Subject: Single-use 24-well plate for fluorescence reading

Hello,

Our water-testing laboratories measure the fluorescence of 24 samples at a time, in a reader that looks down from above. We need a single-use well plate for this, 200,000 a year. We aim to pay about €1 a plate. Waste is charged by weight, so an empty plate should stay under 45 g.

Each well takes 1.7 ml of water-based sample and is carried by hand without a cover. Light from one sample must not show in the next. Our pipettes have channels 9 mm apart, and we want to fill several wells at a stroke. The reader accepts any regular grid centred on the plate.

The plate must fit ANSI/SLAS equipment: footprint 127.76 x 85.48 mm, ±0.25 mm, with a flange 2.41 ±0.38 mm high, at least 1.27 mm wide, and corners of 1.6 to 4.8 mm radius. Above the flange, lids need a body of 122.5 to 124.5 by 80.5 to 82.3 mm. Total height must stay under 17 mm. A robot squeezes the top 7 mm of the long sides with up to 12 N, through centred pads 25 mm wide.

We close plates with 0.1 mm adhesive film, pressed on by a full-width roller at 25 N. The film needs an unbroken flat ring at least 0.6 mm wide round each well, all in one plane. We will also buy lids to suit the plate; they should go on one way only. Staff must be able to tell the first well at a glance and write a short code on the plate.

Plates are stacked. They should nest by at least 1 mm, and nothing may press on the film over the wells below. We also spin them at up to 400 g with 1 ml in each well, held only by the edge.

They see 4 to 40 °C and wipes with 70% ethanol or dilute bleach.

Regards,
Laboratory purchasing

---

**What decides the plate**

The footprint, flange and body are fixed by the equipment. What remains is to fit 24 wells of 1.7 ml into that outline, keep them dark to each other, and carry them from the edge. The hardest load is the spin. With a 39 g plate and 24 g of liquid, 400 g gives 0.063 × 400 × 9.81 = 247 N, ten times the roller's force.

**Placing and sizing the wells**

1. **Grid: 4 rows of 6 at 18 mm.** This is twice the pipette's pitch, so every second channel meets a well and an eight-channel pipette serves a column of four at a time. Three rows of eight would need 7 × 18 + 14.5 = 140.5 mm, more than the footprint. The 19.3 mm grid of culture plates would fit, but the sixth well would be 5 × 1.3 = 6.5 mm out of step. Centred, the first well lies 18.88 mm from the left and 15.74 mm from the back.

2. **Wells: round, 14.5 mm at the mouth, 13.8 mm at the floor, 12.5 mm deep.** They hold 1.96 ml to the brim and 1.88 ml at 0.5 mm below it. At 1.7 ml the surface is 1.6 mm down, so the plate can tilt about 12° before it spills. The taper gives the mould pins 1.6° of draft.

3. **Height: 15.0 mm.** That is 12.5 mm of well, a 1.0 mm floor and 1.5 mm of air below. The plate stands on its flange and cannot rock on a well.

**Keeping light in its own well**

4. **Solid black floors and walls.** The reader looks from above, so a clear floor gains nothing. A frame with a clear film welded underneath would add a second material, a joining step and 24 joints that could leak. The €1 aim counts against it. White plastic would reflect stray light.

5. **Polystyrene with carbon black.** It bears water and brief wipes with ethanol or dilute bleach. It shrinks about 0.5%, or 0.6 mm over the length. Polypropylene at about 1.5% moves 1.9 mm, which is much harder to hold within ±0.25 mm. Cyclic olefin would also do, but costs several times as much per kilogram.

**Carrying 24 cups from the edge**

6. **Separate tubes with pockets between them.** Each tube is 16.4 mm across at the rim, with a wall of 0.95 mm there and 1.37 mm at the pocket floor. Filling the 15 pockets would add 15 × 108 × 11.3 mm³, about 18 cm³ or 19 g. The plate would weigh 58 g and cool slowly.

7. **Webs between the tubes.** The gaps between rows line up, and inside the border only the 1.2 mm pocket floor would join one row to the next. Twenty-two webs, 0.9 to 1.0 mm thick, cross the gaps. For one 18 mm column they raise the second moment of area from 2.6 to about 88 mm⁴. They stop 5 mm below the rims, so the thin steel between the tubes is only 5 mm deep there.

8. **Hollow border with 20 ribs.** The outer wall is 1.2 to 1.3 mm thick. Ribs of 0.7 to 0.9 mm tie it to the outer tubes. The middle pair on each long side spans 21 mm over its outer faces, so the 25 mm robot pads push on both ribs.

**Closing, marking and stacking**

9. **Rims and bead in one plane.** Each mouth has a 0.25 mm chamfer, which leaves a flat ring (16.4 − 15.0) / 2 = 0.7 mm wide. The rims and a bead round the edge stand 0.8 mm above the deck, so the film touches only them.

10. **One cut corner, 3.8 mm, at the first well.** It marks that well and keys the lid. In a lid 125.0 x 82.8 mm inside, play is 1.04 mm each way. Reversed, the lid's cut meets a round corner, which gives back another 1.63 mm. The sum, 2 × 1.04 + 1.63 = 3.71 mm, is just less than the cut, so the lid is blocked as drawn, but only by 0.09 mm, which the tolerances of plate and lid can use up.

11. **A matt panel, 30 x 5 mm,** takes handwriting in light-coloured ink at the right end of the deck.

12. **Hollow flange.** It drops 1.21 mm over the plate below, with at least 0.44 mm of play a side and a 0.5 mm lead-in. Its ledge rests on the lower bead. The well undersides are 0.29 mm higher than that ledge, so they clear the rims.

13. **Side blocks.** A block 21.5 mm long and 6.7 mm high interrupts each long flange. It leaves 8.3 mm of clear wall above it for the robot and the lid's skirt.

**Making it in one shot**

- Injection moulding suits 200,000 a year: at an estimated 12 s a shot, one cavity needs about 670 hours. Thermoforming loses because each well has 4.3 times the area of its mouth; a 1 mm wall would need sheet over 4 mm thick.
- The mould parts at the flange's lower edge. The upper half carries 24 polished pins and forms the pockets and the outside; the lower half forms the underside.
- Outside faces have 1° of draft, pockets and ribs 0.5°. There are no undercuts.
- The moulding stays on the pins and is pushed off from its top side. Eleven ejectors act on the deck and fifteen on the pocket floors, none in a well.
- An edge gate, 4 x 0.9 mm, feeds a recess 0.25 mm deep in the right end of the flange. A stub of up to 0.2 mm stays inside the footprint.
- There are no bought parts.

**From mould to bag**

1. Mould the plate and remove it by robot.
2. Cut the gate and cool the plate flat.
3. Blow it clean with ionised air.
4. Inspect the floors and rims; gauge the footprint, the body and flatness.
5. Bag and box.

**Check against the brief**

| Target | Verdict |
|---|---|
| Footprint, ±0.25 mm | Met as drawn, 127.76 x 85.48 mm; mouldings to be gauged |
| Flange | Met: 2.41 mm high, 1.41 mm wide even at the gate recess, corners R3.18; the side blocks are 6.7 mm high, where ANSI/SLAS 3 allows 6.85 mm |
| Body for lids | Met as drawn: 124.4 x 82.2 mm at the flange, 123.96 x 81.76 mm at the top; only 0.1 mm is spare at the flange, so mouldings are to be gauged |
| Height under 17 mm | Met: 15.0 mm |
| Under 45 g | Met: about 39 g |
| 1.7 ml, carried open | Volume met: 1.96 ml to the brim. Spilling on the move to be tested, with 1.6 mm of freeboard |
| 9 mm pipettes, centred grid | Met: 18 mm pitch |
| No light between wells | To be tested; two black walls lie between neighbours |
| Film ring 0.6 mm | Met: 0.7 mm, in one plane |
| Roller, 25 N | Met by calculation: one column alone sees 12.5 × 42 − 6.25 × (9 + 27) = 300 N·mm, and 300 × 6.1 / 88 = 21 MPa at the web tops; polystyrene breaks at 35 to 45 MPa |
| Robot grip, 12 N | Rib stress met: 6 N / 4.3 mm² = 1.4 MPa. Wall movement, estimated at 0.06 mm under 15 N, to be tested |
| Lid one way only | Open: with a matching cut corner and an inside of 125.0 x 82.8 mm, a reversed lid is blocked by only 0.09 mm; it needs a larger cut or a tighter lid |
| First well, writing space | Met by the cut corner and the panel; there are no row letters or column numbers |
| Nesting 1 mm, film over the wells untouched | Nesting met: 1.21 mm. Film clearance to be tested on mouldings: as drawn, 0.19 mm of air remains if film covers the rims but not the bead |
| Spin at 400 g | To be tested. One column alone carries 41 N: 41 × 84 / 8 × 6.1 / 88 = 30 MPa of compression at the web tops |
| 4 to 40 °C, wipes | Temperature met: polystyrene softens near 90 °C. The material bears brief wipes, but ethanol can craze a stressed moulding, so wiping is to be tested |
| About €1 | Not costed; one material, one shot and no joining serve it. A moulder's price, with the mould's share, is needed before release |

**Weak spots**

- Tension in the notches is estimated to reach a third of the strength at about 500 g. Routine spins above that need a pad under the wells.
- A looser lid also seats reversed, and even the specified one is blocked by less than 0.1 mm at the top edge. This stays open: the cut in plate and lid must be made larger, or the buyer must agree to a tighter lid, which is still to be asked.
- The stacking gap is small, so it depends on a flat moulding. If bowing can use up the 0.19 mm over the film, the well undersides must sit higher above the ledge.
- The mould steel between the tubes is only 1.5 mm thick over the webs.
- The plate cannot be autoclaved and does not bear solvents.

design.py (build123d, millimetres) builds the pieces and their assembly, and ends with product, the parts list, where each made piece names the folder of its shop programs. Its other words: order: each copy with the way it comes from, and how far; carries: the load of its use; yearly: how many are made in a year; spec: the ratings, loads, sizes and flows of such a product.

FILE: design.py
from math import radians, tan

from build123d import *


# Outside
LENGTH, WIDTH, FLANGE_H, FLANGE_R = 127.76, 85.48, 2.41, 3.18  # ANSI/SLAS 1 footprint, SLAS 3 short flange
BLOCK_L, BLOCK_H, BLOCK_R = 21.5, 6.7, 0.6  # SLAS 3 interruption in the middle of each long side, 6.85 high at most
HEIGHT = 15
BODY_L, BODY_W, BODY_R = 124.4, 82.2, 3  # SBS top: takes a standard lid
CORNER_CUT, CORNER_R = 3.8, 1.8  # marks A1, and keys a lid with the same cut corner and 125.0 x 82.8 inside at most
BEAD_W, RIM_H = 1.1, 0.8  # bead and well rims stand in one plane above the deck
EDGE_R = 0.25
ROOT = 0.3  # blend at the upright roots of webs and ribs, drawn as a chamfer
DRAFT, CORE_DRAFT = 1, 0.5
GATE_RECESS, GATE_RECESS_R = 0.25, 50  # a scallop in the right end of the flange keeps the gate's scar inside the footprint

# Wells, with solid black floors for reading from above: the rated 1.88 ml stands 0.5 under the rim
COLUMNS, ROWS, PITCH = 6, 4, 18
MOUTH_D, FLOOR_D, FLOOR_R, DEPTH = 14.5, 13.8, 0.5, 12.5
TUBE_D = 16.4
FIELD_Z = 3.7  # floor of the pockets between the tubes
WEB_T, WEB_Z, WEB_R = 0.8, 10, 0.7  # the webs carry the inner wells in a centrifuge

# Ejector marks and the writing panel
MARK_DEPTH = 0.15
DECK_PIN_D, FIELD_PIN_D = 4, 5
PANEL_L, PANEL_W, PANEL_X = 30, 5, 57  # a matt texture in the tool, drawn as a shallow recess

# Underside
WALL, FLOOR_T = 1.2, 1
CUP_D, RIB_T = 16.2, 0.7  # wells and ribs at their lower edges
CORE_R = 0.4
FLANGE_T, LEAD_IN = 1.4, 0.5
RELIEF_L, RELIEF_W = 112, 76  # inside this, nothing touches the rims or the seal of the plate below

DECK_Z = HEIGHT - RIM_H
FLOOR_Z = HEIGHT - DEPTH
LEDGE_Z = FLANGE_H - WALL
GRID_L, GRID_W = (COLUMNS - 1) * PITCH, (ROWS - 1) * PITCH
WELLS = GridLocations(PITCH, PITCH, COLUMNS, ROWS).local_locations
BAYS = GridLocations(PITCH, PITCH, COLUMNS - 1, ROWS - 1).local_locations


def body_outline(z, inset=0):
    """The body's drafted outline at height z, with its cut corner."""
    with BuildSketch() as outline:
        Rectangle(BODY_L, BODY_W)
        a1 = (-BODY_L / 2, BODY_W / 2, 0)
        chamfer(outline.vertices().sort_by_distance(a1)[0], CORNER_CUT)
        fillet(outline.vertices().sort_by_distance(a1)[2:], BODY_R)
        fillet(outline.vertices().sort_by_distance(a1)[:2], CORNER_R)
        if lean := inset + (z - FLANGE_H) * tan(radians(DRAFT)):
            offset(amount=-lean)
    return outline.sketch


def upright(faces):
    return faces.filter_by(lambda face: abs(face.normal_at().Z) < 1e-6)


def level(shapes, *heights):
    return shapes.filter_by(Plane.XY).filter_by(lambda shape: any(abs(shape.center().Z - z) < 1e-3 for z in heights))


def pocket(outline, mouth_z, end_z, taper=CORE_DRAFT, radius=EDGE_R):
    """A drafted hollow with a radius round its far end."""
    mouth = Plane((0, 0, mouth_z), x_dir=(1, 0, 0), z_dir=(0, 0, end_z - mouth_z))
    with BuildPart() as hollow:
        with BuildSketch(mouth):
            add(outline)
        extrude(amount=abs(end_z - mouth_z))
        draft(upright(hollow.faces()), mouth, taper)
        fillet(level(hollow.edges(), end_z), radius)
    return hollow.part


def underside():
    # The hollows under the plate, with their ribs
    with BuildSketch() as recess:
        RectangleRounded(LENGTH - 2 * FLANGE_T, WIDTH - 2 * FLANGE_T, FLANGE_R - FLANGE_T)
    with BuildSketch() as blocks, GridLocations(0, WIDTH - 4 * FLANGE_T, 1, 2):
        RectangleRounded(BLOCK_L - 2 * WALL, 2 * FLANGE_T, CORE_R)
    # Border, with a rib from each outer well to the wall; the middle ones run on as the ends of the side blocks
    with BuildSketch() as border:
        add(body_outline(HEIGHT / 2, WALL))
        with BuildSketch(mode=Mode.SUBTRACT):
            Rectangle(GRID_L + WALL, GRID_W + WALL)
            with Locations(WELLS):
                Circle(CUP_D / 2)
            with GridLocations(0, PITCH, 1, ROWS):
                Rectangle(LENGTH, RIB_T)
            for span in (BLOCK_L - WALL, GRID_L - 2 * PITCH, GRID_L):
                with GridLocations(span, 0, 2, 1):
                    Rectangle(RIB_T, WIDTH)
        chamfer(border.vertices(Select.LAST), ROOT)
    # Round the wells' feet, under the floor of the field
    with BuildSketch() as field:
        Rectangle(GRID_L - WEB_T, GRID_W - WEB_T)
        with Locations(WELLS):
            Circle(CUP_D / 2, mode=Mode.SUBTRACT)
        fillet(field.faces()[0].outer_wire().vertices(), CORE_R)
    with BuildPart() as hollow:
        # The flange nests over the plate below, whose top carries the ledge and the outer ends of the ribs
        add(pocket(recess.sketch, 0, LEDGE_Z, DRAFT))
        with BuildSketch(Plane.XY.offset(LEDGE_Z)):
            Rectangle(RELIEF_L, RELIEF_W)
        extrude(amount=FLOOR_Z - FLOOR_T - LEDGE_Z, taper=45)
        add([pocket(face, 0, BLOCK_H - WALL, DRAFT) for face in blocks.faces()])
        add([pocket(face, LEDGE_Z, DECK_Z - WALL) for face in border.faces()])
        add(pocket(field.sketch, LEDGE_Z, FIELD_Z - WALL))
    return hollow.part


def make_plate():
    with BuildSketch() as bay:  # the room between four tubes and their webs
        Rectangle(PITCH - WEB_T, PITCH - WEB_T)
        with GridLocations(PITCH, PITCH, 2, 2):
            Circle(TUBE_D / 2, mode=Mode.SUBTRACT)
        chamfer(bay.vertices(), ROOT)
    with BuildSketch() as over_webs:
        Rectangle(GRID_L - PITCH / 2, GRID_W - PITCH / 2)
        with Locations(WELLS):
            Circle(TUBE_D / 2, mode=Mode.SUBTRACT)
    with BuildPart() as plate:
        # Flange, side blocks and body
        with BuildSketch():
            RectangleRounded(LENGTH, WIDTH, FLANGE_R)
        extrude(amount=FLANGE_H, taper=DRAFT)
        with BuildSketch():
            Rectangle(BLOCK_L, WIDTH)
        extrude(amount=BLOCK_H, taper=DRAFT)
        fillet(level(plate.edges(), FLANGE_H, BLOCK_H).filter_by(Axis.Y).sort_by(Axis.X)[1:-1], BLOCK_R)
        fillet(level(plate.edges(), BLOCK_H).filter_by(Axis.X), EDGE_R)  # runs on all round the flange
        with BuildSketch(Plane.XY.offset(FLANGE_H)):
            add(body_outline(FLANGE_H))
        extrude(amount=HEIGHT - FLANGE_H, taper=DRAFT)
        fillet(plate.edges(Select.LAST).filter_by(lambda edge: edge.center().Z < HEIGHT / 2), EDGE_R)  # the body's root
        # Gate recess
        with Locations((LENGTH / 2 - GATE_RECESS + GATE_RECESS_R, 0, FLANGE_H / 2)):
            Cone(GATE_RECESS_R, GATE_RECESS_R + FLANGE_H * tan(radians(CORE_DRAFT)), FLANGE_H, mode=Mode.SUBTRACT)
        # Deck inside the bead
        with BuildSketch(Plane.XY.offset(HEIGHT)):
            add(body_outline(HEIGHT, BEAD_W))
        extrude(amount=-RIM_H, mode=Mode.SUBTRACT)
        draft(upright(plate.faces()), Plane.XY.offset(DECK_Z), CORE_DRAFT)
        fillet(level(plate.edges(), DECK_Z, HEIGHT), EDGE_R)
        # Tubes, whose flat rims take a seal
        with Locations((0, 0, (DECK_Z + HEIGHT) / 2)), Locations(WELLS):
            Cone(TUBE_D / 2 + RIM_H * tan(radians(CORE_DRAFT)), TUBE_D / 2, RIM_H)
        # Pockets between the tubes; the webs inside the field stop below the rims
        with Locations(BAYS):
            add(pocket(bay.sketch, HEIGHT, FIELD_Z), mode=Mode.SUBTRACT)
        add(pocket(over_webs.sketch, HEIGHT, WEB_Z, radius=WEB_R), mode=Mode.SUBTRACT)
        # Bores with flat, polished floors
        with Locations((0, 0, FLOOR_Z + DEPTH / 2)), Locations(WELLS):
            Cone(FLOOR_D / 2, MOUTH_D / 2, DEPTH, mode=Mode.SUBTRACT)
        mouths, feet = (level(plate.edges(Select.LAST), z) for z in (HEIGHT, FLOOR_Z))
        chamfer(mouths, EDGE_R)
        fillet(feet, FLOOR_R)
        # Underside, with a lead-in for stacking
        add(underside(), mode=Mode.SUBTRACT)
        chamfer(level(plate.faces(), 0)[0].inner_wires()[0].edges(), LEAD_IN)
        # Writing panel, and the ejector marks on the deck and in the pockets
        with BuildSketch(Plane.XY.offset(DECK_Z)):
            with Locations((PANEL_X, 0)):
                Rectangle(PANEL_W, PANEL_L)
            with GridLocations(2 * PITCH, GRID_W + PITCH, 3, 2):
                Circle(DECK_PIN_D / 2)
            with GridLocations(GRID_L + PITCH, 2 * PITCH, 2, 2):
                Circle(DECK_PIN_D / 2)
            with Locations((-(GRID_L + PITCH) / 2, 0)):
                Circle(DECK_PIN_D / 2)
        with BuildSketch(Plane.XY.offset(FIELD_Z)), Locations(BAYS):
            Circle(FIELD_PIN_D / 2)
        extrude(amount=-MARK_DEPTH, mode=Mode.SUBTRACT)
    return plate.part


if __name__ == "__main__":
    plate = make_plate()  # it rests on its flange, as in use, with A1 at the rear left
    assembly = Compound(children=[
        Location((0, 0, 0)) * plate,  # Plate-1
    ])

GRIP = [0, -BODY_W / 2, (BLOCK_H + HEIGHT) / 2]
SEAL_END = [BODY_L / 2 - BEAD_W, 0, HEIGHT]
WEIGHT = 0.38  # empty; 0.82 N with all wells filled
ROLLER_N, ROLLER_DRAG = 30, 1.5  # a rubber seal roller: pressed down, and pushed along

product = {
    "name": "24-well assay plate",
    "yearly": 200000,
    "pieces": {"Plate": {"folder": "plate", "material": "PS medical", "finish": "black plastic"}},
    "order": [{"put": ["Plate-1"]}],
    "carries": [{"on": ["Plate-1"], "newtons": ROLLER_N}],
    "spec": {
        "size": [LENGTH, WIDTH, HEIGHT],
        "mates": [["Plate-1", "SBS plate"], ["Plate-1", "SBS top"]],
        "wetted": ["Plate-1"],
        "meets": ["water", "ethanol", "bleach"],  # only brief contact with 70% ethanol or dilute bleach
        "range_c": [-20, 50],
        "loads": [{"on": "Plate-1", "newtons": 15, "way": [0, 1, 0], "at": GRIP}],
        "acts": [
            {"act": "plate grip", "mate": "gripper", "from": 0, "to": 0.06, "grip": "Plate-1", "at": GRIP,
             "by": ["stiffness of the ribbed long walls"], "curve": [[0, 0], [0.06, 15]], "source": "worked"},
            {"act": "lift", "mate": "bench", "from": 0, "to": 50, "grip": "Plate-1", "at": GRIP,
             "by": ["weight"], "curve": [[0, WEIGHT], [50, WEIGHT]], "source": "worked"},
            {"act": "pipette into a well", "mate": "tip 1000", "from": 0, "to": DEPTH - 1, "hold": "Plate-1",
             "at": [-GRID_L / 2, GRID_W / 2, HEIGHT], "by": ["open bore"], "curve": [[0, 0], [DEPTH - 1, 0]], "source": "worked"},
            {"act": "plate lid", "mate": "SBS lid", "from": 0, "to": 10, "hold": "Plate-1", "at": [0, 0, HEIGHT],
             "by": ["weight of the lid"], "curve": [[0, 0.2], [10, 0.2]], "source": "worked"},
            {"act": "roll a seal on", "mate": "adhesive plate seal", "from": 0, "to": BODY_L, "hold": "Plate-1", "at": SEAL_END,
             "by": ["rolling drag on the film and its adhesive"], "curve": [[0, 0], [3, ROLLER_DRAG], [BODY_L, ROLLER_DRAG]], "source": "usual value"},
            {"act": "plate in nest", "mate": "SBS nest", "from": 0, "to": 3, "grip": "Plate-1", "at": GRIP,
             "by": ["spring of the nest on the flange"], "curve": [[0, 0], [1, 4], [3, 2]], "source": "usual value"},
            {"act": "seal peel", "mate": "adhesive plate seal", "from": 0, "to": BODY_L, "hold": "Plate-1", "at": SEAL_END,
             "by": ["adhesive"], "curve": [[0, 0], [3, 15], [10, 8], [BODY_L, 5]], "source": "usual value"},
            {"act": "lift off a stack", "mate": "SBS plate", "from": 0, "to": 10, "grip": "Plate-1", "at": GRIP,
             "by": ["weight"], "curve": [[0, WEIGHT], [10, WEIGHT]], "source": "worked"},
        ],
    },
}
